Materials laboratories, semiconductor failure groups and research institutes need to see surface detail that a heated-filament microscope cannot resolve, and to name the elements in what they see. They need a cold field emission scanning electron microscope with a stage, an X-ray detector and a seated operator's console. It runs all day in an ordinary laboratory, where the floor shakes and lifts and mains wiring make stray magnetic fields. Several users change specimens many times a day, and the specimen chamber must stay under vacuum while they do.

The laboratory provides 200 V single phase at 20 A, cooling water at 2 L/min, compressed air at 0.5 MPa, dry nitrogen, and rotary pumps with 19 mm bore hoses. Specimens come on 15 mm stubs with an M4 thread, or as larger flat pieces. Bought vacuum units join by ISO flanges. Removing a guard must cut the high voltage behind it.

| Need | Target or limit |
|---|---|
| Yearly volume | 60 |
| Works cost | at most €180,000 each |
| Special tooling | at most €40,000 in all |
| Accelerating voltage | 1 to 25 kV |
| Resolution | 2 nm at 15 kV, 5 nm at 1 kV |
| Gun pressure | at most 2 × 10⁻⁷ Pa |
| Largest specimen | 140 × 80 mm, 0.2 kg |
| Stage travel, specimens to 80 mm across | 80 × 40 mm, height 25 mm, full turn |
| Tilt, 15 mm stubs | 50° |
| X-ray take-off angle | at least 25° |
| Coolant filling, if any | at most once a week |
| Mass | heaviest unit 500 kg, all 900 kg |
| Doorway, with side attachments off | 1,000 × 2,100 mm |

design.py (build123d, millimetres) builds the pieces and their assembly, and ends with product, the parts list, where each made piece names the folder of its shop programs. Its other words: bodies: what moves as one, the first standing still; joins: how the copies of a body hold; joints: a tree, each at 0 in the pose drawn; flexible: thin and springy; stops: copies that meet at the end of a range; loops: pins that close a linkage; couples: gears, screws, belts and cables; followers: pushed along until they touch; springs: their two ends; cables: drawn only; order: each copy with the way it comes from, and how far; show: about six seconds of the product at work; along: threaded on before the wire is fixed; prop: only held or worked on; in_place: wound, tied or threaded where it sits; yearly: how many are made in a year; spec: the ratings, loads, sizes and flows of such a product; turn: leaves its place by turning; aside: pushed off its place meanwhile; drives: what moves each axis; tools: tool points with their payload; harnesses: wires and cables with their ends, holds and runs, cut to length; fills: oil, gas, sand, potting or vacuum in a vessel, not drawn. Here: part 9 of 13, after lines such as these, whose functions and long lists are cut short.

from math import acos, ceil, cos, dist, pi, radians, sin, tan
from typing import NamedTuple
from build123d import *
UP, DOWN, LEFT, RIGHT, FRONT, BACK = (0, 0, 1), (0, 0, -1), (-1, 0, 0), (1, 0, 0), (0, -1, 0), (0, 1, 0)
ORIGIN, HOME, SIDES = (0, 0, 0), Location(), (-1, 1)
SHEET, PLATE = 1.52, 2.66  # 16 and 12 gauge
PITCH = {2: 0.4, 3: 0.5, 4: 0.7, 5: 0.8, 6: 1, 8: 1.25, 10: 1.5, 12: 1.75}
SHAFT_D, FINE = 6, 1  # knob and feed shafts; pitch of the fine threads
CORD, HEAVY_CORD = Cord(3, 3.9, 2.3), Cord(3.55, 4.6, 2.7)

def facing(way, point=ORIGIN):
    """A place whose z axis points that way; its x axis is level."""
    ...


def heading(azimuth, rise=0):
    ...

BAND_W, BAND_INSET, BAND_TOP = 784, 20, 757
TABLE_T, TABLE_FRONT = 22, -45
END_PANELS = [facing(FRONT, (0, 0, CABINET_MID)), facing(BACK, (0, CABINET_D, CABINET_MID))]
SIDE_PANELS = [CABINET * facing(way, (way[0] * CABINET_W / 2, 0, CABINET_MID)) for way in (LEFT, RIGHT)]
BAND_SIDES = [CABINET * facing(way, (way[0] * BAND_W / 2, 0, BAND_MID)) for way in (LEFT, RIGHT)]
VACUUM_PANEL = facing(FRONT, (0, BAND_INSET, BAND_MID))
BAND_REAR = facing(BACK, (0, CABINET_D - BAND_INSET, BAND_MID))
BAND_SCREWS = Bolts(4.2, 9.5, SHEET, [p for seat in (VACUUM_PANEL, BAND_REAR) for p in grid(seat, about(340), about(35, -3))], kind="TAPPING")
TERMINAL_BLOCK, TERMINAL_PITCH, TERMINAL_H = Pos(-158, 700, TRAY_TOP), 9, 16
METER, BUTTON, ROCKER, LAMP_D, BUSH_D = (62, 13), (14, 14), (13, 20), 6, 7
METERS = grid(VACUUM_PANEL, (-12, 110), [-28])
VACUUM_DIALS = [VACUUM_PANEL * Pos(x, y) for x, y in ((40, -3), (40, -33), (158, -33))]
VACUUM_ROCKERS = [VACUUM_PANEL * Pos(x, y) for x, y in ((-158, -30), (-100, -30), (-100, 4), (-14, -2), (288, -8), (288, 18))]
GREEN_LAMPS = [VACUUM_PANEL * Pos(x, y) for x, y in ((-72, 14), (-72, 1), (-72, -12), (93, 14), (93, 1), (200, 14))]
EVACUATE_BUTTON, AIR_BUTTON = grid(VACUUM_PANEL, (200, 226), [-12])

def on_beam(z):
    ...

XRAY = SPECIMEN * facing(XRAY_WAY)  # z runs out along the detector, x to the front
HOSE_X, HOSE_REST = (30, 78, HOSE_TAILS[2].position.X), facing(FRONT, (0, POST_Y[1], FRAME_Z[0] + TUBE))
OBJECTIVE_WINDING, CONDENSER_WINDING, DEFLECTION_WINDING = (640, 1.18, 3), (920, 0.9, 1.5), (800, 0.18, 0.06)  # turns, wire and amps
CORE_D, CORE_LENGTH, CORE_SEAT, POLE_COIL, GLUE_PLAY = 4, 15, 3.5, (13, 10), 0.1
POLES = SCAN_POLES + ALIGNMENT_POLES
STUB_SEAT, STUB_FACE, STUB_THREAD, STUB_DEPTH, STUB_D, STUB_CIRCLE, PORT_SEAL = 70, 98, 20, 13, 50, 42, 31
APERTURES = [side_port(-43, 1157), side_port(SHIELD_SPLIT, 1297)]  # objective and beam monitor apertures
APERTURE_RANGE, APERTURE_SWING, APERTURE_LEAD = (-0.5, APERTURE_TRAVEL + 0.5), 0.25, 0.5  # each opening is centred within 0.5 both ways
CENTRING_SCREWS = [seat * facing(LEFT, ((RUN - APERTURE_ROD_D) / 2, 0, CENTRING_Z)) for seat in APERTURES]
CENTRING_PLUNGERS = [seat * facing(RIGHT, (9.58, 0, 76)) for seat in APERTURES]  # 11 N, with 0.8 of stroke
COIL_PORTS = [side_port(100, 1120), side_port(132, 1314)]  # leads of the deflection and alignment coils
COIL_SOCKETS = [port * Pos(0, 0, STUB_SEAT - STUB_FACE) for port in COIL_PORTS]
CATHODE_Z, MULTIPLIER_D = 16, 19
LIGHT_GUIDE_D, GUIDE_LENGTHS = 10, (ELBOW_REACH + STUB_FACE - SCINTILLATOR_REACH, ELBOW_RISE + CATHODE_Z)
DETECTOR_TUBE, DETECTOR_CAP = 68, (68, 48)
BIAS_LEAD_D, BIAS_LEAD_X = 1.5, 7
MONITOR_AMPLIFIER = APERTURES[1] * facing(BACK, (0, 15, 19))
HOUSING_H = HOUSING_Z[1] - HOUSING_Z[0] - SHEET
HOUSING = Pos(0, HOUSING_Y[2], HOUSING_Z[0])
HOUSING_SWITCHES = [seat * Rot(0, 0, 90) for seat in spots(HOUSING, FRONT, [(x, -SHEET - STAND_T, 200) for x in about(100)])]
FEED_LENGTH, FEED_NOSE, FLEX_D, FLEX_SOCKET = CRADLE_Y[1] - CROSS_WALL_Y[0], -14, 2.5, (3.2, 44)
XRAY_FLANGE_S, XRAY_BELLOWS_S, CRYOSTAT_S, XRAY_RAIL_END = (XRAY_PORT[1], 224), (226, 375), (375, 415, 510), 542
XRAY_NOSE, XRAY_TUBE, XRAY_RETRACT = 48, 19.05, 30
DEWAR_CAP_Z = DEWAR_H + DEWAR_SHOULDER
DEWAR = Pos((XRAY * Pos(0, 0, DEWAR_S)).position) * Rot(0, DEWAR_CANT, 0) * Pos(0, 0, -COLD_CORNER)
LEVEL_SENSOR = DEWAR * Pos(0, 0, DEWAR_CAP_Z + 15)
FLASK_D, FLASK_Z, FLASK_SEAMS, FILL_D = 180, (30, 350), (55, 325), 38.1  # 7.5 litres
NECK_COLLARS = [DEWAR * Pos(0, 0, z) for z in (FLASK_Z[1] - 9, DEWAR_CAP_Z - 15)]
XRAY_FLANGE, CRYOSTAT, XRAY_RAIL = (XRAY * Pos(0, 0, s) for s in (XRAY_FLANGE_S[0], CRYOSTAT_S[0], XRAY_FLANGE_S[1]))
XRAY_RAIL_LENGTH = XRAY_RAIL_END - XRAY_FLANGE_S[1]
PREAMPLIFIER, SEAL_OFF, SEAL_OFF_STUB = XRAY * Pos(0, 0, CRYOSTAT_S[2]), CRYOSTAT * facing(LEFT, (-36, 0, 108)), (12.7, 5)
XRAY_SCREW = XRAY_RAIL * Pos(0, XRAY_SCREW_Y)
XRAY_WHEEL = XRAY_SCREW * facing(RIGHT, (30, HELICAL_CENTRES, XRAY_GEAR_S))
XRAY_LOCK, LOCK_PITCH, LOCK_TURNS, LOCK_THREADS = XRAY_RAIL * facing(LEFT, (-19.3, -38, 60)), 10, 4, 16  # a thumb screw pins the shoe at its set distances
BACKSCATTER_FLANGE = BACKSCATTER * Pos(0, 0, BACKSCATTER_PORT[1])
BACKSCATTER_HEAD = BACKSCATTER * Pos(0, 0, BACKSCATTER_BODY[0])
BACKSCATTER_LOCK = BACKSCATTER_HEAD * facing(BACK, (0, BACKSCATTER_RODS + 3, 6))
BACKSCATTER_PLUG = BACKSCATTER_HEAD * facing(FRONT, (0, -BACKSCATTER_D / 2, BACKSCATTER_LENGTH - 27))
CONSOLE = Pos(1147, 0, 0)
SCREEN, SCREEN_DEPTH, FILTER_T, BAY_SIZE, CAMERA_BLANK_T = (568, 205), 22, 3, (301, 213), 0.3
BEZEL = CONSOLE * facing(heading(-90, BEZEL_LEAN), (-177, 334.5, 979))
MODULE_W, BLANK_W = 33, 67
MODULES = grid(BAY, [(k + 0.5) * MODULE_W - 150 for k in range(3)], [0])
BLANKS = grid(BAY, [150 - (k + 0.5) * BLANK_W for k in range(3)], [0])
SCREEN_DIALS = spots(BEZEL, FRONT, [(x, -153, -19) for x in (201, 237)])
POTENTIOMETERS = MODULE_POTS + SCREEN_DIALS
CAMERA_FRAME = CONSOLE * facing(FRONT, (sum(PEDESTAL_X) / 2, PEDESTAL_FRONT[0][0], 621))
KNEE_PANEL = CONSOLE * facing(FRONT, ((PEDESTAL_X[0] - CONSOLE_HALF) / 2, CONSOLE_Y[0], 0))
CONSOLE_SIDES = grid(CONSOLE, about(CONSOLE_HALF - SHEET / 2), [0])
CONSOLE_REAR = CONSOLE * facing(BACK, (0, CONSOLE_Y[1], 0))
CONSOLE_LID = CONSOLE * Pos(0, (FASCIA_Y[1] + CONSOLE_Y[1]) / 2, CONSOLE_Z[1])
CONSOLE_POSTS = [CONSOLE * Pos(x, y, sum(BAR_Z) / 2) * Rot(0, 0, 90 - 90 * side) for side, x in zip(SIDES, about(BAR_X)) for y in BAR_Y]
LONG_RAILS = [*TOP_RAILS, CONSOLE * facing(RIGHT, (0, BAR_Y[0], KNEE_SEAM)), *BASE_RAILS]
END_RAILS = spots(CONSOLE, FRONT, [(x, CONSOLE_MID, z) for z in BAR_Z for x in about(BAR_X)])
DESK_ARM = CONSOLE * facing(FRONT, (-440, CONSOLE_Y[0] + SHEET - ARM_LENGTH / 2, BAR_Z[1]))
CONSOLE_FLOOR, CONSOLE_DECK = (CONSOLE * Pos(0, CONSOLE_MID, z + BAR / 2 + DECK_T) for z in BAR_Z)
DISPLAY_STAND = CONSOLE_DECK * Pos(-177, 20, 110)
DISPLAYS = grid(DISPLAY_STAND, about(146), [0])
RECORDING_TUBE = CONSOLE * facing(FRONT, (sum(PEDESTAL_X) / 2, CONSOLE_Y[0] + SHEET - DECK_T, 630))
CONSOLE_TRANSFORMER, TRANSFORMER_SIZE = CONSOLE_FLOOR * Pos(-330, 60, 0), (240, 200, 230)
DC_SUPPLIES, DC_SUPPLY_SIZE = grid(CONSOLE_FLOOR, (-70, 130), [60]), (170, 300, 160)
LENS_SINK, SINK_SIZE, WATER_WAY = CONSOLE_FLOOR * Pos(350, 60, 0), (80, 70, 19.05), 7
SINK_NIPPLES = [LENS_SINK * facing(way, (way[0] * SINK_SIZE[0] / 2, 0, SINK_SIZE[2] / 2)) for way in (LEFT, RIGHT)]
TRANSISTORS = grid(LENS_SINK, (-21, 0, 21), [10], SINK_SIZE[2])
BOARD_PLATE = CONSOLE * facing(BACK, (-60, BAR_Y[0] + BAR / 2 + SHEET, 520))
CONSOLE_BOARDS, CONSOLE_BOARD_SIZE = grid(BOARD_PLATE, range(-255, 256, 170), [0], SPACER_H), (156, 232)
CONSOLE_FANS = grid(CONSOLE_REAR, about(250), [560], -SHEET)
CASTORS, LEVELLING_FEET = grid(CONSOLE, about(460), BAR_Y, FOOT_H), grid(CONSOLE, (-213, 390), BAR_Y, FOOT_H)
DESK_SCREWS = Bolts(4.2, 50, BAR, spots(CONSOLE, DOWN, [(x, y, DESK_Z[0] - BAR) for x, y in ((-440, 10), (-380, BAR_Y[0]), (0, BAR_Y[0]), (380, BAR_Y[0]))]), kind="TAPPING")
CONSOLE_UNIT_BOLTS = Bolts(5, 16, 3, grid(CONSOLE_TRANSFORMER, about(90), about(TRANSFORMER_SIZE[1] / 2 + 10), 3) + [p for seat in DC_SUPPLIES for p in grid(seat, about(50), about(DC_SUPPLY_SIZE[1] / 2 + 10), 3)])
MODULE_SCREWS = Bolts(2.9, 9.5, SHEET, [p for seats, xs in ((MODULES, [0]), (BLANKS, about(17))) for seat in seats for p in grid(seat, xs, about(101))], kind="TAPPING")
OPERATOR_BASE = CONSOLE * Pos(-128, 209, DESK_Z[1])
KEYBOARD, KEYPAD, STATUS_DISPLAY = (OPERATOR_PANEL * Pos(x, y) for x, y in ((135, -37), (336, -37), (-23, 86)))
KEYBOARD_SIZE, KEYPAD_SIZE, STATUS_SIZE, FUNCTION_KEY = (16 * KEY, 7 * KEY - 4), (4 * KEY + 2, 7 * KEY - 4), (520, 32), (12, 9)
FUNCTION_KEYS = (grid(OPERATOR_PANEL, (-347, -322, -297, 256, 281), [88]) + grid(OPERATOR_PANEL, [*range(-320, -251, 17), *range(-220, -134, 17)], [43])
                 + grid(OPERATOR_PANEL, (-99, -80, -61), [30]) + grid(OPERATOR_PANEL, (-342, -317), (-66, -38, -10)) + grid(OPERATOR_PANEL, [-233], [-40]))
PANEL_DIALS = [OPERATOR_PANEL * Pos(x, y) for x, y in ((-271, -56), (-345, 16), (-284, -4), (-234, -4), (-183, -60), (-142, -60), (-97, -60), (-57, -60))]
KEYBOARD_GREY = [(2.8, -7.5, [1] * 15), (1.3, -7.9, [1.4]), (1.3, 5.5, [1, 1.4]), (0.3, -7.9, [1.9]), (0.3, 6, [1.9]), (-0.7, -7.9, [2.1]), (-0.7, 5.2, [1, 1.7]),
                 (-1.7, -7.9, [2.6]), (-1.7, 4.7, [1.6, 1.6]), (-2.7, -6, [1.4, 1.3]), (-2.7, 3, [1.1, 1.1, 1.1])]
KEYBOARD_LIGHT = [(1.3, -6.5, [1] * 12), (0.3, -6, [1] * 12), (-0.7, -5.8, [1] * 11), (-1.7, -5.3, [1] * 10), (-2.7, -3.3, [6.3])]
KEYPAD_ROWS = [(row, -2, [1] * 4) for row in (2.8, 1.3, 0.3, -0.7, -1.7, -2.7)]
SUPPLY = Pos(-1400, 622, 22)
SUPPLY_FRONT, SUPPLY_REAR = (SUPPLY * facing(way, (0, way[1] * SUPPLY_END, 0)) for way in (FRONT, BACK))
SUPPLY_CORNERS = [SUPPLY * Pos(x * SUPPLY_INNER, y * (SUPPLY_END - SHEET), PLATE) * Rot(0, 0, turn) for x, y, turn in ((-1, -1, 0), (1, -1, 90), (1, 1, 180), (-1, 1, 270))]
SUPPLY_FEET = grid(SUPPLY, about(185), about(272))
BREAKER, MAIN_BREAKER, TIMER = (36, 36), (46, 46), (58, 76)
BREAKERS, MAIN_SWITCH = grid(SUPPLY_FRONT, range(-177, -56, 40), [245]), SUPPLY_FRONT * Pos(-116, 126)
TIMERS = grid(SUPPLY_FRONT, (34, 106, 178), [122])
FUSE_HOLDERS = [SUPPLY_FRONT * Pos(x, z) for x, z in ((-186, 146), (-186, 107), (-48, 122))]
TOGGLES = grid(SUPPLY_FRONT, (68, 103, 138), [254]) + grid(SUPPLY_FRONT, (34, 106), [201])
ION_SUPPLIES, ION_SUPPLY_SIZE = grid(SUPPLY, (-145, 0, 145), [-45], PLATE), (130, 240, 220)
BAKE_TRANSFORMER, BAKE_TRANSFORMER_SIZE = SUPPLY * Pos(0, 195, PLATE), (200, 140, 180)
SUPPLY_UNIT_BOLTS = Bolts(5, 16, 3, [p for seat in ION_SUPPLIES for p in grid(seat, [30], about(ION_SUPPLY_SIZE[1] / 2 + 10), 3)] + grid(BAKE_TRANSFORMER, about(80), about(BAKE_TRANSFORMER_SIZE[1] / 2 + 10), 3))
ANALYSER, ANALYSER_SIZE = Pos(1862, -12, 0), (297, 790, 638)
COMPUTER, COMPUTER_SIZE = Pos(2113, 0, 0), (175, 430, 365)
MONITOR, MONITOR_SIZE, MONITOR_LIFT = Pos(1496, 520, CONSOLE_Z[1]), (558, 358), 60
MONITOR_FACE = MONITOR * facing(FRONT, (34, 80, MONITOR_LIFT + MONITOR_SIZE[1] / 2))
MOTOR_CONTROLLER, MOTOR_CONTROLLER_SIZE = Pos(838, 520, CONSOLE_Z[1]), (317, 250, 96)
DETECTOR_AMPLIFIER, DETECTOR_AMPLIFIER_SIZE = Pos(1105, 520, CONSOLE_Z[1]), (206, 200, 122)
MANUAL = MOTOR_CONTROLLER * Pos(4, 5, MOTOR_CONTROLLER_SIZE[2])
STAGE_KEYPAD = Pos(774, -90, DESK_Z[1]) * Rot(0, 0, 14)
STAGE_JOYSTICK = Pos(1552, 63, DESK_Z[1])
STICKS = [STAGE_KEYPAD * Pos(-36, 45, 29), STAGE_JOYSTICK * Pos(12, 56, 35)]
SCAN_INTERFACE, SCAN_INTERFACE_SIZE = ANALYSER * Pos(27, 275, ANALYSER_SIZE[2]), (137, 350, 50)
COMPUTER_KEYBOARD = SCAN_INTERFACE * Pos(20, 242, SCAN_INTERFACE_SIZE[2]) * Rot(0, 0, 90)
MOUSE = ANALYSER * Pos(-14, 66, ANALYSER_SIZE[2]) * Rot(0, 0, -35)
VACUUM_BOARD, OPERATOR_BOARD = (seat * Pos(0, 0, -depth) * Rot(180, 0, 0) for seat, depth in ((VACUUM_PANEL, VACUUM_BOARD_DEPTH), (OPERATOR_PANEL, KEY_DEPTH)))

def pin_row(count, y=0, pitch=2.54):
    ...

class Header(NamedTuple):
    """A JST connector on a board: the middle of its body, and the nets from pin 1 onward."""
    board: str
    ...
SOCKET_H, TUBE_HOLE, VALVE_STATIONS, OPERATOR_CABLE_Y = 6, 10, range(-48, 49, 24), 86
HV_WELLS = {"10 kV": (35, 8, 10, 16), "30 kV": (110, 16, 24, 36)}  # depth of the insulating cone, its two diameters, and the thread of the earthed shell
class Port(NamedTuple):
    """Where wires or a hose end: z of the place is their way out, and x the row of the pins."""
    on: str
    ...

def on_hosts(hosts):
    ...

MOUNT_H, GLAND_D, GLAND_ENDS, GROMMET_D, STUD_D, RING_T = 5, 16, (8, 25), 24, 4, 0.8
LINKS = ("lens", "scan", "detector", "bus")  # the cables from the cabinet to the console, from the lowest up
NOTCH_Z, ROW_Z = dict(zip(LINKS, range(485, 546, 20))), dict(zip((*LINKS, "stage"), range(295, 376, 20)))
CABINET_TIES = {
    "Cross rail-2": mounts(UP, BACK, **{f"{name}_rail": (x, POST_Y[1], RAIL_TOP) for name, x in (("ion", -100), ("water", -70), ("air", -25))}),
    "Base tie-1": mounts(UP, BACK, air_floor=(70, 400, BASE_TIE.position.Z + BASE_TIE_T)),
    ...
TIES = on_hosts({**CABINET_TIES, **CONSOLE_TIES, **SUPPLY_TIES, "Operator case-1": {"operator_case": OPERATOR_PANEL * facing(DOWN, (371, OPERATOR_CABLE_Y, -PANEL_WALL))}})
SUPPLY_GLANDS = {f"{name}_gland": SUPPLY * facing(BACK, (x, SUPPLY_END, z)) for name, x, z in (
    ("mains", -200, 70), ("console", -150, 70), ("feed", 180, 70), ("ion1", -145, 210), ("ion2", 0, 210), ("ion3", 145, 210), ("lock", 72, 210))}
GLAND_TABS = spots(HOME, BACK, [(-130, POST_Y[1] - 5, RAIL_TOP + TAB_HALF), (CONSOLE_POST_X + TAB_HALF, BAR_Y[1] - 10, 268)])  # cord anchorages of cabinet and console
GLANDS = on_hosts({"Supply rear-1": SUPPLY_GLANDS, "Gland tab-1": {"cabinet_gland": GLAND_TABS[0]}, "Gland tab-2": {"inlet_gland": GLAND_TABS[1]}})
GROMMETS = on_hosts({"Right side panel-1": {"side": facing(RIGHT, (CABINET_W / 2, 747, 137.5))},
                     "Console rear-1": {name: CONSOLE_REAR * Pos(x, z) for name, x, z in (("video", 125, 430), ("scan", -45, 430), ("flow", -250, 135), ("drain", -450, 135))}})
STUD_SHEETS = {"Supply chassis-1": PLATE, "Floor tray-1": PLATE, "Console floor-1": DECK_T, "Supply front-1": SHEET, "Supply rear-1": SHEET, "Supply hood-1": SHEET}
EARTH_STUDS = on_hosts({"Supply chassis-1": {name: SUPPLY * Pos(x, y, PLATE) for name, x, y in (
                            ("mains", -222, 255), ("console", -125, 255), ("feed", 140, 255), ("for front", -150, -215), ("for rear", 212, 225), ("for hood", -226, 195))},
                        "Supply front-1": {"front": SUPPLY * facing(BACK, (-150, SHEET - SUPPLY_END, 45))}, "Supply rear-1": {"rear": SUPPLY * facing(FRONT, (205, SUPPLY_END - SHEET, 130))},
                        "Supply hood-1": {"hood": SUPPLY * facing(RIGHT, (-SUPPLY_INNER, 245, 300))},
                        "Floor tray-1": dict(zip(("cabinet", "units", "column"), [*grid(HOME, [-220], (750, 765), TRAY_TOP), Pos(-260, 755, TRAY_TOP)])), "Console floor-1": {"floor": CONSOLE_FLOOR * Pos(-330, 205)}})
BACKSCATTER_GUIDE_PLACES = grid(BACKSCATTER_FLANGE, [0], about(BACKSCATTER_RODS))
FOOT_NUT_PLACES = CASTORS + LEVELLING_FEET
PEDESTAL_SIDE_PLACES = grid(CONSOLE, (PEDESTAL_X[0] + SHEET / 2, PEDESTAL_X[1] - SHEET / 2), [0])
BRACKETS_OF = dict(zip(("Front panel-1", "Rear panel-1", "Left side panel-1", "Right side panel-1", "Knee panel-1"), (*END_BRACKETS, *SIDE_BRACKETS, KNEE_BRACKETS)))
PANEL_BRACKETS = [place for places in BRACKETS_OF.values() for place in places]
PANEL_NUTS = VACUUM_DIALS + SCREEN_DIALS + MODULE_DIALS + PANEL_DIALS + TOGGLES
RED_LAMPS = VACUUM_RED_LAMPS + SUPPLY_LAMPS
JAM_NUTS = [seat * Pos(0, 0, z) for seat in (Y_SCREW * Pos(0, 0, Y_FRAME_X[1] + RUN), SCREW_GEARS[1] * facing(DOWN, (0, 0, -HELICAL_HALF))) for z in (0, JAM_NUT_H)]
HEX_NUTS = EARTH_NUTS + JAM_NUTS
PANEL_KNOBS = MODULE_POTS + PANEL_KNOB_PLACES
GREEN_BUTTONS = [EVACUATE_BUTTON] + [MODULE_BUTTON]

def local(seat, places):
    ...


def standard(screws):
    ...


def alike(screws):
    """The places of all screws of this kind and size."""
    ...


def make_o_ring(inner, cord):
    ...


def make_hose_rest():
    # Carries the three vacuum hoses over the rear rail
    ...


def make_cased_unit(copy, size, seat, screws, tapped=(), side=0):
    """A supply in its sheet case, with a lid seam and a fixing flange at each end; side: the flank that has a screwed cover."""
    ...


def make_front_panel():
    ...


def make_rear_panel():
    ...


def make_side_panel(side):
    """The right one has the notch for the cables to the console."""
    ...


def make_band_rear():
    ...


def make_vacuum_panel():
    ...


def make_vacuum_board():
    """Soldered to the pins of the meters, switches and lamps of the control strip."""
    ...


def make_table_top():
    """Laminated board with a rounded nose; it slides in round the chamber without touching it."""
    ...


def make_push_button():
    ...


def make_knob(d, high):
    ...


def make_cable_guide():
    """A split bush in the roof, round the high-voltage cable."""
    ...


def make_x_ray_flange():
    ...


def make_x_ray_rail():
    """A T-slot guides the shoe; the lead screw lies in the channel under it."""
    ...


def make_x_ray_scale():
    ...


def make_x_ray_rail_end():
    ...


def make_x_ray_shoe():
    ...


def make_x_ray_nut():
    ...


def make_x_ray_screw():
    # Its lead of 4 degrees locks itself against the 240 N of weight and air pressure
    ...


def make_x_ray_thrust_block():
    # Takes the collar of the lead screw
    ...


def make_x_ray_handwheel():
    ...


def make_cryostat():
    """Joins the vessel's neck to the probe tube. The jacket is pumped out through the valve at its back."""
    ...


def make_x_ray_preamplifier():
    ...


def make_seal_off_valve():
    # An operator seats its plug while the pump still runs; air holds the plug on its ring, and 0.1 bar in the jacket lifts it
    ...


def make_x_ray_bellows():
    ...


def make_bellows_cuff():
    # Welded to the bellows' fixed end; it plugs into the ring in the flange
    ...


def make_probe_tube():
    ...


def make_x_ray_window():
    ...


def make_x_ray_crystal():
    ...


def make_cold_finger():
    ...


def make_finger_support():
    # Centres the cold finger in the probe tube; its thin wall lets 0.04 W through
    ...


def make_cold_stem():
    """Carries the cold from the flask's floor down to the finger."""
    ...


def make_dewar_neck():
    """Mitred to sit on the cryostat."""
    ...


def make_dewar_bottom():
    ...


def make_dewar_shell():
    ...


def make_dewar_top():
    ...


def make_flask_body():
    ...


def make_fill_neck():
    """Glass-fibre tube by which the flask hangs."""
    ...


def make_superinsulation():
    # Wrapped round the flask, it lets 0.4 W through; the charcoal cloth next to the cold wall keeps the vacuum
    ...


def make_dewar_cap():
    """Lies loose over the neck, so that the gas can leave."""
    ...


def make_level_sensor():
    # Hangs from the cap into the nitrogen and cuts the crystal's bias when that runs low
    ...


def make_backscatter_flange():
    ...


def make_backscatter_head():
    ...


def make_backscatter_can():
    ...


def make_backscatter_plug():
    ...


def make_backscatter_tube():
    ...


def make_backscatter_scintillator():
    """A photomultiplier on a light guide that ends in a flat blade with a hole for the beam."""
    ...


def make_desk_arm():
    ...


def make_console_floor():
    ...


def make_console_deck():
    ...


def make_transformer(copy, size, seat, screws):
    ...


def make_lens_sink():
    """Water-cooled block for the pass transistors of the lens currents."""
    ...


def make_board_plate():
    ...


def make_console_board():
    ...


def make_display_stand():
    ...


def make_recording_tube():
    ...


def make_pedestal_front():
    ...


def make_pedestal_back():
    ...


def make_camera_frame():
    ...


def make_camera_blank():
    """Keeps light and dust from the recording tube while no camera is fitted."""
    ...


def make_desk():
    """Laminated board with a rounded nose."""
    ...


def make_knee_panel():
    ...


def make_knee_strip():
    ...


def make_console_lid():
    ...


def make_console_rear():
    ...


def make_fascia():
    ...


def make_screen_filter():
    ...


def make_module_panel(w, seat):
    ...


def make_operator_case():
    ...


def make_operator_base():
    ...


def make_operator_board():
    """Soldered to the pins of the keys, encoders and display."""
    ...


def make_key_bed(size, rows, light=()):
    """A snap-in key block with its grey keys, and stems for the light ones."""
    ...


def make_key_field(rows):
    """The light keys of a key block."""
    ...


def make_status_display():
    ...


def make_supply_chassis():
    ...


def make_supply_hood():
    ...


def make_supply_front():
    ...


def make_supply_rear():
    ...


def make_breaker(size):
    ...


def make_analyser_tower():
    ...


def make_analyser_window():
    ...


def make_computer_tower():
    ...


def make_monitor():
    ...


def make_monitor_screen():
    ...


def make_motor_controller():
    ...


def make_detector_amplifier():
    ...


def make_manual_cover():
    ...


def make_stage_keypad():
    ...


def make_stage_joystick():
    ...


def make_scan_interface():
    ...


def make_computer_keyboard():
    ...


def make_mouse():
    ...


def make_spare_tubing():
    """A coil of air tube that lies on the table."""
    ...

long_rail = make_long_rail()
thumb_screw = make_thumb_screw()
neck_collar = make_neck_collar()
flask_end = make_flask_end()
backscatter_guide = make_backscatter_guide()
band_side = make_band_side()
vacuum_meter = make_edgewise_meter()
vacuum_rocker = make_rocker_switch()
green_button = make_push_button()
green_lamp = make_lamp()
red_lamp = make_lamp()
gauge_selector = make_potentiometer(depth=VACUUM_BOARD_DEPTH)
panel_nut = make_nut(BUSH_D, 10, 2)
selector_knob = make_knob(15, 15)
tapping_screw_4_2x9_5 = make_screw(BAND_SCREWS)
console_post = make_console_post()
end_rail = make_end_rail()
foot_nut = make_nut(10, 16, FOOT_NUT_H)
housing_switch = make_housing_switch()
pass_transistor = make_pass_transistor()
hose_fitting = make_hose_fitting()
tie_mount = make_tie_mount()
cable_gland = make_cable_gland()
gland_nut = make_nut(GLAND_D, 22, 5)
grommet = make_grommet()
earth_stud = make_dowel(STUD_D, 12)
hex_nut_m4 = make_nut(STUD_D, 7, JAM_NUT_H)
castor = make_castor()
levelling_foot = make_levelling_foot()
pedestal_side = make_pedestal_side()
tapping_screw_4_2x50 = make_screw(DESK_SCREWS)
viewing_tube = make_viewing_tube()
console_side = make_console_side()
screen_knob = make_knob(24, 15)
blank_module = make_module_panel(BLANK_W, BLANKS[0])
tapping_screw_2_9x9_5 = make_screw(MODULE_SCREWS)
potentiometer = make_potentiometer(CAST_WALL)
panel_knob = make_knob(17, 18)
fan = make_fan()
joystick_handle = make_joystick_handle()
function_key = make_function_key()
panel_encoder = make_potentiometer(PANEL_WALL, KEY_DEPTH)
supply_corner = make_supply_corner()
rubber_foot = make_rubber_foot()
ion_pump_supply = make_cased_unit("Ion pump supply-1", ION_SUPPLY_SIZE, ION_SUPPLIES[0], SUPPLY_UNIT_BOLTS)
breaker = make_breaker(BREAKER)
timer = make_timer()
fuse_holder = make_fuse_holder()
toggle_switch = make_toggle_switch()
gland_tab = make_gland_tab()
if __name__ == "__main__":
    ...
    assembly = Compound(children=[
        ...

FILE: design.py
        HOUSING * Pos(0, -165, HOUSING_H + SHEET) * make_cable_guide(),  # Cable guide-1
        XRAY_FLANGE * make_x_ray_flange(),  # X ray flange-1
        XRAY_RAIL * make_x_ray_rail(),  # X ray rail-1
        XRAY * facing(RIGHT, (30, -46, 385)) * make_x_ray_scale(),  # X ray scale-1
        XRAY_SCREW * make_x_ray_screw(),  # X ray screw-1
        XRAY_RAIL * make_x_ray_thrust_block(),  # X ray thrust block-1
        XRAY_WHEEL * make_x_ray_handwheel(),  # X ray handwheel-1
        CRYOSTAT * make_cryostat(),  # Cryostat-1
        XRAY * Pos(0, 0, XRAY_NOSE) * make_probe_tube(),  # Probe tube-1
        XRAY * Pos(0, 0, XRAY_BELLOWS_S[0]) * make_x_ray_bellows(),  # X ray bellows-1
        XRAY_RAIL * make_bellows_cuff(),  # Bellows cuff-1
        DEWAR * make_dewar_neck(),  # Dewar neck-1
        DEWAR * make_dewar_bottom(),  # Dewar bottom-1
        DEWAR * make_flask_body(),  # Flask body-1
        *[place * flask_end for place in (DEWAR, DEWAR * facing(DOWN, (0, 0, sum(FLASK_Z))))],  # Flask end
        DEWAR * make_cold_stem(),  # Cold stem-1
        DEWAR * make_fill_neck(),  # Fill neck-1
        *[place * neck_collar for place in NECK_COLLARS],  # Neck collar
        DEWAR * make_superinsulation(),  # Superinsulation-1
        DEWAR * make_dewar_top(),  # Dewar top-1
        DEWAR * make_dewar_shell(),  # Dewar shell-1
        XRAY * Pos(0, 0, XRAY_NOSE + 18) * make_cold_finger(),  # Cold finger-1
        XRAY * Pos(0, 0, XRAY_NOSE + 26) * make_finger_support(),  # Finger support-1
        XRAY * Pos(0, 0, XRAY_NOSE + 6) * make_x_ray_crystal(),  # X ray crystal-1
        XRAY * Pos(0, 0, XRAY_NOSE) * make_x_ray_window(),  # X ray window-1
        PREAMPLIFIER * make_x_ray_preamplifier(),  # X ray preamplifier-1
        SEAL_OFF * make_seal_off_valve(),  # Seal off valve-1
        XRAY_RAIL * make_x_ray_shoe(),  # X ray shoe-1
        XRAY_RAIL * make_x_ray_nut(),  # X ray nut-1
        DEWAR * Pos(0, 0, DEWAR_CAP_Z) * make_dewar_cap(),  # Dewar cap-1
        LEVEL_SENSOR * make_level_sensor(),  # Level sensor-1
        XRAY_RAIL * Pos(0, 0, XRAY_RAIL_LENGTH) * make_x_ray_rail_end(),  # X ray rail end-1
        BACKSCATTER_FLANGE * make_backscatter_flange(),  # Backscatter flange-1
        BACKSCATTER_FLANGE * Pos(0, 0, 6) * make_o_ring(19, 1.5),  # Backscatter seal-1
        BACKSCATTER_HEAD * make_backscatter_head(),  # Backscatter head-1
        BACKSCATTER_HEAD * make_backscatter_tube(),  # Backscatter tube-1
        BACKSCATTER_HEAD * make_backscatter_scintillator(),  # Backscatter scintillator-1
        *[place * backscatter_guide for place in BACKSCATTER_GUIDE_PLACES],  # Backscatter guide
        BACKSCATTER_HEAD * make_backscatter_can(),  # Backscatter can-1
        BACKSCATTER_PLUG * make_backscatter_plug(),  # Backscatter plug-1
        *[place * thumb_screw for place in (BACKSCATTER_LOCK, XRAY_LOCK)],  # Thumb screw
        SIDE_PANELS[0] * make_side_panel(-1),  # Left side panel-1
        SIDE_PANELS[1] * make_side_panel(1),  # Right side panel-1
        *[place * band_side for place in BAND_SIDES],  # Band side
        END_PANELS[0] * make_front_panel(),  # Front panel-1
        END_PANELS[1] * make_rear_panel(),  # Rear panel-1
        VACUUM_PANEL * make_vacuum_panel(),  # Vacuum panel-1
        VACUUM_BOARD * make_vacuum_board(),  # Vacuum board-1
        *[place * vacuum_meter for place in METERS],  # Vacuum meter
        *[place * vacuum_rocker for place in VACUUM_ROCKERS],  # Vacuum rocker
        *[place * green_button for place in GREEN_BUTTONS],  # Green button
        AIR_BUTTON * make_push_button(),  # Air button-1
        *[place * green_lamp for place in GREEN_LAMPS],  # Green lamp
        *[place * red_lamp for place in RED_LAMPS],  # Red lamp
        *[place * gauge_selector for place in VACUUM_DIALS],  # Gauge selector
        *[place * panel_nut for place in PANEL_NUTS],  # Panel nut
        *[place * selector_knob for place in VACUUM_DIALS],  # Selector knob
        BAND_REAR * make_band_rear(),  # Band rear-1
        *[place * tapping_screw_4_2x9_5 for place in alike(BAND_SCREWS)],  # Tapping screw 4.2x9.5
        on_beam(BAND_TOP) * make_table_top(),  # Table top-1
        *[place * console_post for place in CONSOLE_POSTS],  # Console post
        *[place * long_rail for place in LONG_RAILS],  # Long rail
        DESK_ARM * make_desk_arm(),  # Desk arm-1
        *[place * end_rail for place in END_RAILS],  # End rail
        *[place * foot_nut for place in FOOT_NUT_PLACES],  # Foot nut
        *[place * castor for place in CASTORS],  # Castor
        *[place * levelling_foot for place in LEVELLING_FEET],  # Levelling foot
        CONSOLE_FLOOR * make_console_floor(),  # Console floor-1
        CONSOLE_DECK * make_console_deck(),  # Console deck-1
        BOARD_PLATE * make_board_plate(),  # Board plate-1
        CONSOLE_BOARDS[3] * make_console_board(),  # Processor board-1
        CONSOLE_BOARDS[2] * make_console_board(),  # Image board-1
        CONSOLE_BOARDS[1] * make_console_board(),  # Scan board-1
        CONSOLE_BOARDS[0] * make_console_board(),  # Lens board-1
        CONSOLE_TRANSFORMER * make_transformer("Console transformer-1", TRANSFORMER_SIZE, CONSOLE_TRANSFORMER, CONSOLE_UNIT_BOLTS),  # Console transformer-1
        DC_SUPPLIES[0] * make_cased_unit("Logic supply-1", DC_SUPPLY_SIZE, DC_SUPPLIES[0], CONSOLE_UNIT_BOLTS),  # Logic supply-1
        DC_SUPPLIES[1] * make_cased_unit("Lens supply-1", DC_SUPPLY_SIZE, DC_SUPPLIES[1], CONSOLE_UNIT_BOLTS),  # Lens supply-1
        LENS_SINK * make_lens_sink(),  # Lens sink-1
        CONSOLE * make_pedestal_back(),  # Pedestal back-1
        CONSOLE * make_pedestal_front(),  # Pedestal front-1
        *[place * pedestal_side for place in PEDESTAL_SIDE_PLACES],  # Pedestal side
        RECORDING_TUBE * make_recording_tube(),  # Recording tube-1
        CAMERA_FRAME * make_camera_blank(),  # Camera blank-1
        CAMERA_FRAME * Pos(0, 0, CAMERA_BLANK_T) * make_camera_frame(),  # Camera frame-1
        CONSOLE * make_desk(),  # Desk-1
        *[place * tapping_screw_4_2x50 for place in alike(DESK_SCREWS)],  # Tapping screw 4.2x50
        KNEE_PANEL * make_knee_panel(),  # Knee panel-1
        KNEE_PANEL * make_knee_strip(),  # Knee strip-1
        DISPLAY_STAND * make_display_stand(),  # Display stand-1
        *[place * viewing_tube for place in DISPLAYS],  # Viewing tube
        *[place * console_side for place in CONSOLE_SIDES],  # Console side
        CONSOLE * make_fascia(),  # Fascia-1
        BEZEL * Pos(0, 0, -SCREEN_DEPTH) * make_screen_filter(),  # Screen filter-1
        *[place * screen_knob for place in SCREEN_DIALS],  # Screen knob
        MODULES[0] * make_module_panel(MODULE_W, MODULES[0]),  # Rotation module-1
        MODULES[1] * make_module_panel(MODULE_W, MODULES[1]),  # Signal module-1
        MODULES[2] * make_module_panel(MODULE_W, MODULES[2]),  # Focus module-1
        *[place * blank_module for place in BLANKS],  # Blank module
        *[place * tapping_screw_2_9x9_5 for place in alike(MODULE_SCREWS)],  # Tapping screw 2.9x9.5
        *[place * potentiometer for place in POTENTIOMETERS],  # Potentiometer
        *[place * panel_knob for place in PANEL_KNOBS],  # Panel knob
        CONSOLE_LID * make_console_lid(),  # Console lid-1
        CONSOLE_REAR * make_console_rear(),  # Console rear-1
        *[place * fan for place in CONSOLE_FANS],  # Fan
        OPERATOR_BASE * make_operator_case(),  # Operator case-1
        KEYBOARD * make_key_bed(KEYBOARD_SIZE, KEYBOARD_GREY, KEYBOARD_LIGHT),  # Keyboard bed-1
        KEYBOARD * make_key_field(KEYBOARD_LIGHT),  # Keyboard keys-1
        KEYPAD * make_key_bed(KEYPAD_SIZE, KEYPAD_ROWS),  # Keypad bed-1
        STATUS_DISPLAY * make_status_display(),  # Status display-1
        *[place * function_key for place in FUNCTION_KEYS],  # Function key
        *[place * panel_encoder for place in PANEL_DIALS],  # Panel encoder
        PANEL_DIALS[0] * make_knob(36, 18),  # Magnification knob-1
        OPERATOR_BASE * make_operator_base(),  # Operator base-1
        OPERATOR_BOARD * make_operator_board(),  # Operator board-1
        SUPPLY * make_supply_chassis(),  # Supply chassis-1
        *[place * supply_corner for place in SUPPLY_CORNERS],  # Supply corner
        *[place * rubber_foot for place in SUPPLY_FEET],  # Rubber foot
        *[place * ion_pump_supply for place in ION_SUPPLIES],  # Ion pump supply
        BAKE_TRANSFORMER * make_transformer("Bake transformer-1", BAKE_TRANSFORMER_SIZE, BAKE_TRANSFORMER, SUPPLY_UNIT_BOLTS),  # Bake transformer-1
        SUPPLY_FRONT * make_supply_front(),  # Supply front-1
        *[place * breaker for place in BREAKERS],  # Breaker
        MAIN_SWITCH * make_breaker(MAIN_BREAKER),  # Main breaker-1
        *[place * timer for place in TIMERS],  # Timer
        *[place * fuse_holder for place in FUSE_HOLDERS],  # Fuse holder
        *[place * toggle_switch for place in TOGGLES],  # Toggle switch
        SUPPLY_REAR * make_supply_rear(),  # Supply rear-1
        SUPPLY * make_supply_hood(),  # Supply hood-1
        ANALYSER * make_analyser_tower(),  # Analyser tower-1
        ANALYSER * make_analyser_window(),  # Analyser window-1
        COMPUTER * make_computer_tower(),  # Computer tower-1
        MONITOR * make_monitor(),  # Monitor-1
        MONITOR_FACE * make_monitor_screen(),  # Monitor screen-1
        MOTOR_CONTROLLER * make_motor_controller(),  # Motor controller-1
        DETECTOR_AMPLIFIER * make_detector_amplifier(),  # Detector amplifier-1
        MANUAL * make_manual_cover(),  # Manual cover-1

        STAGE_KEYPAD * make_stage_keypad(),  # Stage keypad-1
        *[place * joystick_handle for place in STICKS],  # Joystick handle
        STAGE_JOYSTICK * make_stage_joystick(),  # Stage joystick-1
        SCAN_INTERFACE * make_scan_interface(),  # Scan interface-1
        COMPUTER_KEYBOARD * make_computer_keyboard(),  # Computer keyboard-1
        MOUSE * make_mouse(),  # Mouse-1
        Pos(303, 155, BAND_TOP + TABLE_T + 4) * make_spare_tubing(),  # Spare tubing-1
        HOSE_REST * make_hose_rest(),  # Hose rest-1
        *[place * housing_switch for place in HOUSING_SWITCHES],  # Housing switch
        *[place * pass_transistor for place in TRANSISTORS],  # Pass transistor
        *[place * hose_fitting for place in SINK_NIPPLES],  # Hose fitting
        *[place * tie_mount for _, place in TIES.values()],  # Tie mount
        *[place * gland_tab for place in GLAND_TABS],  # Gland tab
        *[place * cable_gland for _, place in GLANDS.values()],  # Cable gland
        *[place * facing(DOWN, (0, 0, -SHEET)) * gland_nut for _, place in GLANDS.values()],  # Gland nut
        *[place * grommet for _, place in GROMMETS.values()],  # Grommet
        *[place * Pos(0, 0, -STUD_SHEETS[host]) * earth_stud for host, place in EARTH_STUDS.values()],  # Earth stud
        *[place * hex_nut_m4 for place in HEX_NUTS],  # Hex nut M4
    ])


# ---------------------------------------------------------------- Product

BLACK, IVORY, CREAM, TAUPE, FASCIA_WHITE, DEWAR_WHITE = "#161617 paint", "#cfceb8 paint", "#e2dcc4 paint", "#7a7268 paint", "#dad8c8 paint", "#dcd8cc paint"
CHROMATE, LAMINATE, MESH, SATIN, ANODISED, HOSE_RED = "#b9a24e paint", "#ebe9e4 plastic", "#5c5850 paint", "#a7a9a6 paint", "black anodised", "#b8482a rubber"


def thread(male, d, start, end, pitch=None):
    return {"male": male, "d": d, "pitch": pitch or PITCH[d], "from": list(start), "to": list(end)}


def tapped(seat, screws, count=None):
    """The threads that these screws go into, in the piece that sits at seat."""
    return [thread(False, screws.m, *[point_of(place, z) for z in (-screws.grip, -screws.length - screws.m / 2)]) for place in local(seat, screws.places[:count])]


def hub_thread(seat, screw):
    return [thread(False, 3, *[point_of(seat.inverse() * screw, z) for z in (0.5, -3.5)])]


def stub_threads(seat, *ports):
    return [thread(False, STUB_THREAD, *[point_of(port, STUB_SEAT - STUB_FACE - z) for z in (0, STUB_DEPTH)], 1) for port in local(seat, ports)]


def hv_thread(port, seat=None):
    """Of a high-voltage plug, or of its well in the unit that sits at seat."""
    place = local(seat or port.place, [port.place])[0]
    return [thread(seat is None, HV_WELLS[port.by][3], point_of(place), point_of(place, -SOCKET_H), FINE)]


def point_of(place, z=0):
    return [round(v, 3) for v in (place * Pos(0, 0, z)).position]


def way_of(place, sign=1):
    return tuple(round(sign * v, 6) + 0.0 for v in Plane(place).z_dir)


def window_ring(size, cord=CORD):
    w, h, r = size
    return f"FKM O-ring {round((2 * (w + h) - 8 * r) / pi + 2 * r - cord.d)} x {cord.d}"


def every(name, places, among=None):
    """The copies at these places, numbered among all places of the piece."""
    return [f"{name}-{k}" for k, place in enumerate(among or places, 1) if any(place is own for own in places)]


def screws_of(screws):
    head = {"ISO4762": "Cap", "ISO7045": "Pan", "TAPPING": "Tapping"}[screws.kind]
    return every(f"{head} screw {standard(screws).split()[1]}", screws.places, alike(screws))


def joined(kind, first, second):
    """Like counts pair up; a single copy is joined to each of the others."""
    return [[first[k % len(first)], second[k % len(second)], kind] for k in range(max(len(first), len(second)))]


def put(names, way, travel):
    return {"put": names, "from": list(way), "travel": travel}


def along_axes(names, places, travel, only=None, singly=False):
    """Steps that bring each copy in along its own z axis."""
    ways = {}
    for k, (name, place) in enumerate(zip(names, places), 1):
        if only is None or k in only:
            ways.setdefault((way_of(place), singly and k), []).append(name)
    return [put(together, way, travel) for (way, _), together in ways.items()]


def fasten(screws, only=None, singly=False):
    return along_axes(screws_of(screws), screws.places, screws.length + screws.sink + 1, only, singly)


def fit_on(name, fittings, *hosts, side=1):
    """Steps that put the mounts, studs, glands or grommets on these copies."""
    only = [k for k, (host, _) in enumerate(fittings.values(), 1) if host in hosts]
    return along_axes(every(name, fittings), [place * facing((0, 0, side)) for _, place in fittings.values()], 15, only, singly=True)


def fit_poles(places):
    return [step for name in ("Ferrite core", "Deflection coil") for step in along_axes(every(name, places, POLES), places, 25)]


def brackets_on(panel):
    return every("Panel bracket", BRACKETS_OF[panel], PANEL_BRACKETS)


def hang(panel, way, lift=0):
    """Steps that weld the brackets to a panel and bring it in from that side, lifted over the bolt heads."""
    name, out = panel[:-2].lower(), tuple(100 * v for v in way)
    return [{"group": name, "steps": [{"put": [panel]}, put(brackets_on(panel), [-v for v in way], 100)]},
            {"put": [f"@{name}"], "path": [(0, 0, lift), out] if lift else [out]}]


def earth_studs(host):
    return fit_on("Earth stud", EARTH_STUDS, host, side=-1) + fit_on("Hex nut M4", EARTH_STUDS, host)


def glands(host):
    return fit_on("Cable gland", GLANDS, host) + fit_on("Gland nut", GLANDS, host, side=-1)


def bypass_branch(k):
    """Steps that weld a bake valve, its tee and the tee's ends to a section's pump pipe."""
    return [put([f"Bake valve{piece}-{k}" for piece in ("", " knob")], RIGHT, 100), put([f"Bypass tee-{k}"], BACK, 30),
            put([f"Bypass flange-{k}"], DOWN, 30), put([("Bypass flange-4", "Bypass plug-1")[k - 1]], UP, 30)]


def fit_aperture(k):
    """Steps that build an aperture changer and bring it to its port."""
    name, out, inward = APERTURE_NAMES[k - 1], way_of(APERTURES[k - 1]), way_of(APERTURES[k - 1], -1)
    tip = ["Strip insulator-1"] * (name == "monitor") + [f"Aperture strip-{k}"]
    return [{"group": f"{name} aperture", "steps": [
        {"put": [BARRELS[k - 1]]},
        put([f"Stem seal-{k + 1}"], inward, 100),
        put([f"Holder plunger-{k + 2}"], way_of(CENTRING_PLUNGERS[k - 1]), 40),
        {"group": f"{name} rod", "steps": [{"put": [f"Aperture rod-{k}"]}, *[put([copy], UP, 20) for copy in tip], put([f"Aperture spring-{k}"], out, 200)]},
        put([f"@{name} rod"], inward, 180),
        put([f"Aperture knob-{k}"], out, 100),
        put([f"Knob set screw-{k + 5}"], DOWN, 100),
        put([f"Centring screw-{k}"], way_of(CENTRING_SCREWS[k - 1]), 40),
    ]}, put([f"@{name} aperture"], out, 120)]


def joint(name, kind, on, moves, at, axis, span=None, **more):
    return {"name": name, "type": kind, "on": on, "moves": moves, "at": point_of(at), "axis": list(axis), **({"range": list(span)} if span else {}), **more}


def stop(name, at, *between):
    return {"joint": name, "at": at, "between": list(between)}


def geared(follows, drive, ratio, *between, **more):
    return {"follows": follows, "drive": drive, "ratio": ratio, **({"between": list(between)} if between else {}), **more}


def flexible_shaft(driver, start, driven, end):
    return {"d": FLEX_D, "finish": "steel", "through": [[driver, start, list(BACK)], [driven, end, list(BACK)]]}


def bias_lead(tube, *places):
    """A wire from the detector's head past the photomultiplier, through the floor of the tube, and on beside the light guide."""
    inside = [(13, DETECTOR_TUBE - 8), (13, CATHODE_Z + 2), (BIAS_LEAD_X, 6), (BIAS_LEAD_X, 0)]
    way = [tube * Pos(x, 0, z) for x, z in inside] + [place * Pos((LIGHT_GUIDE_D + BIAS_LEAD_D) / 2, 0) for place in places]
    return {"d": BIAS_LEAD_D, "finish": "white plastic", "through": [["frame", point_of(place), list(way_of(place, -1))] for place in way]}


def monitor_lead():
    """From the insulated strip along the groove in the rod, and in a loop to the amplifier's pin."""
    way = [APERTURES[1] * Pos(0, y, z) for y, z in ((1, 11 - STUB_FACE), (3.2, 16 - STUB_FACE), (3.2, 6))]
    return {"d": 0.4, "finish": "copper", "through": [*[["monitor aperture", point_of(place), list(way_of(place))] for place in way], ["frame", point_of(MONITOR_AMPLIFIER, -10), list(UP)]]}


BUSH_THREAD, NUT_THREAD = [thread(True, BUSH_D, (0, 0, -1), (0, 0, 3), 0.75)], [thread(False, BUSH_D, ORIGIN, (0, 0, 2), 0.75)]
LEAD, TILT_RATIO, TURN_RATIO = 1, 64, 60
APERTURE_NAMES, BARRELS = ("objective", "monitor"), ["Aperture barrel-1", "Monitor barrel-1"]
HOLDER_PLUNGERS = [f"Holder plunger-{k}" for k in (1, 5, 6)]
Y_JAM_NUTS, XRAY_JAM_NUTS = (every("Hex nut M4", nuts, HEX_NUTS) for nuts in (JAM_NUTS[:2], JAM_NUTS[2:]))
CENTRING_THREAD = [thread(False, 5, *[point_of(local(APERTURES[0], CENTRING_SCREWS)[0], z) for z in (2, 11.5)], APERTURE_LEAD)]
OVER_TABLE = [(122, -70, 748), (300, -62, 790), (415, -10, 792), (498, 142, 658), (520, 600, 480), (430, 800, 590), (470, 830, 710), (600, 850, 860), (740, 860, 1120)]


# ---------------------------------------------------------------- Harnesses

STAND_OUT = {"JST XH": 2.8, "JST VH": 5.5, "Mini-Fit": 11, "D-sub": 34, "M12": 40, "M17": 52, "M23": 64, "C13": 44, "USB": 24, "HDMI": 30, "push-pull": 34,
             "ring": 11, "spade": 12, "ferrule": 5, "solder": 1}
TIED_FROM, BRANCH_D = 200, {"lock_stand": 3}
CORE_COLOURS = ["white", "brown", "green", "yellow", "grey", "pink", "blue", "red", "black", "violet"]
MAINS_CORES = [["L", "1", "1", "brown"], ["N", "2", "2", "blue"], ["PE", "3", "3", "green-yellow"]]


def lead(on, way, point, seat=HOME, by="lead", count=0, pitch=0, **words):
    return Port(on, by, seat * facing(way, point), count, pitch, words=words)


def tags(on, by, seat, depth, count, pitch):
    """The terminals behind a panel part."""
    return lead(on, DOWN, (0, 0, -depth), seat, by, count, pitch)


def loose(by, way, point, **words):
    """A breakout, the end of a jacket, half of an inline pair, or a line that goes on outside."""
    return lead("", way, point, by=by, **words)


def block_side(copy, seat, side):
    return Port(copy, "ferrule", seat * Plane((4.5 * side, 0, TERMINAL_H), BACK, UP).location, 5, TERMINAL_PITCH)


def earth(name, way):
    place = EARTH_STUDS[name][1]
    return Port(f"Earth stud-{list(EARTH_STUDS).index(name) + 1}", "ring M4", Plane(place.position, way_of(place), way).location)


def end_of(end):
    if isinstance(end, Header):
        return {"board": f"{end.board}-1", "ref": end.ref, "keyed": "by its label and the length of its branch"}
    words = {"by": end.by, "at": point_of(end.place), "along" if end.by == "strip" else "out": list(way_of(end.place)), "row": list(way_of(end.place * facing(RIGHT))), **end.words}
    if end.on:
        words["on"] = end.on
    if end.on in DRAWN_PLUGS:
        words.update(on=DRAWN_PLUGS[end.on], drawn=end.on)
    if end.count:
        words["pins"] = {str(k): point_of(end.place * pin) for k, pin in enumerate(pin_row(end.count, pitch=end.pitch), 1)}
    return words


def hold_of(name, ends, d):
    if name in TIES:
        place, d = TIES[name][1], BRANCH_D.get(name, d)
        return {"tie": f"Tie mount-{list(TIES).index(name) + 1}", "at": point_of(place, MOUNT_H + d / 2), "along": list(way_of(place * facing(RIGHT)))}
    if name in GLANDS:
        return {"by": f"Cable gland-{list(GLANDS).index(name) + 1}", "at": point_of(GLANDS[name][1], (GLAND_ENDS[1] - GLAND_ENDS[0]) / 2), "along": list(BACK)}
    return {"at": point_of(ends[name].place), "along": list(way_of(ends[name].place))}


def way_out(stop, toward, reach):
    """Where a free length starts at a hold or behind a plug, and a point on the way that it leaves."""
    if isinstance(stop, dict):
        by, start, way = "hold", Vector(*stop["at"]), Vector(*stop["along"])
    else:
        by = f"JST {stop.family}" if isinstance(stop, Header) else "" if stop.on in DRAWN_PLUGS else stop.by
        start, way = Vector(*point_of(stop.place, sum(out for kind, out in STAND_OUT.items() if by.startswith(kind)))), Vector(way_of(stop.place))
    if by in ("hold", "strip") and way.dot(Vector(*toward) - start) < 0:
        way = -way
    return [tuple(start), tuple(start + way * min(reach, dist(start, toward) / 3))]


def harness(name, d, ends, runs, wires=(), cables=(), after=None, cover="ties", later=(None, ""), step=5):
    """A harness d across, each free length cut to its way in whole steps. later: another step, and the ends and ties that are made then."""
    plugs = {key: end for key, end in ends.items() if isinstance(end, Header) or end.by != "breakout"}
    holds = {stop: hold_of(stop, ends, d) for run in runs for stop in run if isinstance(stop, str) and stop not in plugs}
    stops, fitted, laid = {**plugs, **holds}, {key: end_of(end) for key, end in plugs.items()}, []
    for run in runs:
        points = [item if not isinstance(item, str) else holds[item]["at"] if item in holds else point_of(plugs[item].place) for item in run]
        marks, via, lengths = [k for k, item in enumerate(run) if isinstance(item, str)], [run[0]], []
        for a, b in zip(marks, marks[1:]):
            way = [*way_out(stops[run[a]], points[a + 1], 3 * d), *points[a + 1:b], *way_out(stops[run[b]], points[b - 1], 3 * d)[::-1]]
            lengths.append(step * ceil(sum(map(dist, way, way[1:])) / step))
            via += [lengths[-1], *map(list, points[a + 1:b]), run[b]]
        jacketed = len(cables) == 1 if run is runs[0] else not wires
        laid.append(via if jacketed or (cover == "ties" and sum(lengths) < TIED_FROM) else {"via": via, "cover": cover})
    for key in later[1].split():
        {**fitted, **holds}[key]["after"] = later[0]
    return {"name": name, **({"after": after} if after else {}), "ends": fitted, "holds": holds, "runs": laid, "cables": list(cables),
            "wires": [[net, a, b, *kind] for net, pins, *kind in wires for a, b in zip(pins.split(), pins.split()[1:])]}


def one_to_one(nets, size, amps, a="a", b="b", first=1):
    """A wire for each net, from the pins of a, beginning with the one named first, to those of b."""
    return [(net, f"{a}.{first + k} {b}.{1 + k}", f"{size} {'red' if net[0] == '+' else 'black' if net == 'GND' else CORE_COLOURS[k % 7]}", amps) for k, net in enumerate(nets)]


def cored(kind, d, nets=(), amps=0.1, a="a", b="b", first=1):
    cores = [[net, str(first + k), str(1 + k), CORE_COLOURS[k], amps] for k, net in enumerate(nets)]
    return {"kind": kind, "d": d, "from": a, "to": b, **({"cores": cores} if cores else {} if "hose" in kind else {"amps": amps})}


def line(name, kind, d, a, way, b, nets=(), amps=0.1, after=None):
    """One cable or hose from end to end."""
    return harness(name, d, {"a": a, "b": b}, [["a", *way, "b"]], cables=[cored(kind, d, nets, amps)], after=after)


def link(name, header, way, end, after, size="AWG24", amps=0.1):
    """Single wires from each pin of a header."""
    return harness(name, 4, {"a": header, "b": end}, [["a", *way, "b"]], one_to_one(header.nets, size, amps), after=after)


def mains(kind, d, amps, a, b, more=()):
    return {"kind": kind, "d": d, "from": a, "to": b, "cores": [core + [amps] * (core[0] != "PE") for core in MAINS_CORES] + list(more)}


def moved(points, x=0, y=0, z=0):
    return [(a + x, b + y, c + z) for a, b, c in points]


def to_console(name):
    """From under the load plate, out by the notch in the side panel and in at the back of the console."""
    k, z = LINKS.index(name), NOTCH_Z[name]
    return [(262, 700, z + 5), (295, 752, z), f"{name}_post", (410, 764, 494 + 14 * k), (500, 830, 440 + 36 * k), (590, 890, 345 + 26 * k), (665, 868, ROW_Z[name] + 5), f"{name}_inlet",
            *moved([(682, 480, 0), (685, 390, 0), (715, 332, 0)], z=ROW_Z[name])]


DRAWN_PLUGS = {"Stage plug-1": "Stage socket-1", "Stage plug-2": "Stage socket-2", "Backscatter plug-1": "Backscatter scintillator-1"}
SUPPLY_OPEN, CABINET_OPEN, CONSOLE_OPEN = f"Gland nut-{len(SUPPLY_GLANDS)}", f"Tie mount-{len(on_hosts(CABINET_TIES))}", "@fascia"
WALL_Y = 1200  # cords and hoses go on from here
THREE, INWARD = (1, 2, 3), heading(-90, -25)
ION_LOCK = ["ION_ENABLE", "ION_RETURN", "HOUSING", "VACUUM_GOOD"]


def pole_leads(name, after, port, seat, radius, first, windings, taps=()):
    """Joins the coils of each winding in series; a tap leaves halfway. The leads run round the beam from the azimuth named first; a loop lets the socket be soldered outside."""
    def on_ring(azimuth, z=0):
        return tuple(point_of(seat * Rot(0, 0, azimuth) * Pos(radius, 0, z)))

    ends = {"port": lead(f"Coil socket-{port + 1}", DOWN, (0, 4, -10), COIL_SOCKETS[port], "solder", 2 * len(windings) + len(taps), 1.1)}
    loop_z = COIL_PORTS[port].position.Z + 4 - seat.position.Z
    loop = [on_ring(first - 70, loop_z + 2), on_ring(first - 105, loop_z + 3), on_ring(first - 105), on_ring(first - 70), on_ring(first - 35)]
    trunk, branches, wires = ["port", tuple(point_of(COIL_PORTS[port] * Pos(0, 4), radius + 4 - STUB_FACE)), *loop], {}, []
    for k, (net, coils) in enumerate(windings.items()):
        pins = [f"port.{2 * k + 1}"]
        for n, (azimuth, place, sense) in enumerate(coils, 1):
            way = heading(45 if place.position.Z < seat.position.Z else -45)
            ends[f"{net}{n}"] = lead(*every("Deflection coil", [place], POLES), way, Vector(way) * POLE_COIL[0] / 2 + (0, 0, 7), place, count=2, pitch=1.2)
            branches.setdefault(first + (azimuth - first) % 360, []).append(f"{net}{n}")
            pins += [f"{net}{n}.1", f"{net}{n}.2"][::sense]
        nets = [f"{net}A", *(f"{net}_LINK{n}" for n in range(1, len(coils))), f"{net}B"]
        kind = f"AWG32 PTFE {CORE_COLOURS[k]}", DEFLECTION_WINDING[2]
        if (middle := f"{net}_TAP") in taps:
            nets[len(coils) // 2] = middle
            wires.append((middle, f"{pins[len(coils)]} port.{2 * len(windings) + taps.index(middle) + 1}", *kind))
        wires += [(own, f"{a} {b}", *kind) for own, a, b in zip(nets, pins[::2], [*pins[1::2], f"port.{2 * k + 2}"])]
    runs = [trunk]
    for azimuth, coils in sorted(branches.items()):
        if azimuth == max(branches) and len(coils) == 1:
            trunk += [on_ring(azimuth + 5), on_ring(azimuth + 35), *coils]
        else:
            ends[f"fork{azimuth}"] = loose("breakout", heading(azimuth + 125), on_ring(azimuth + 35))
            trunk += [on_ring(azimuth + 5), f"fork{azimuth}"]
            runs += [[f"fork{azimuth}", coil] for coil in coils]
    return harness(name, 1.5, ends, runs, wires, after=after, step=1)
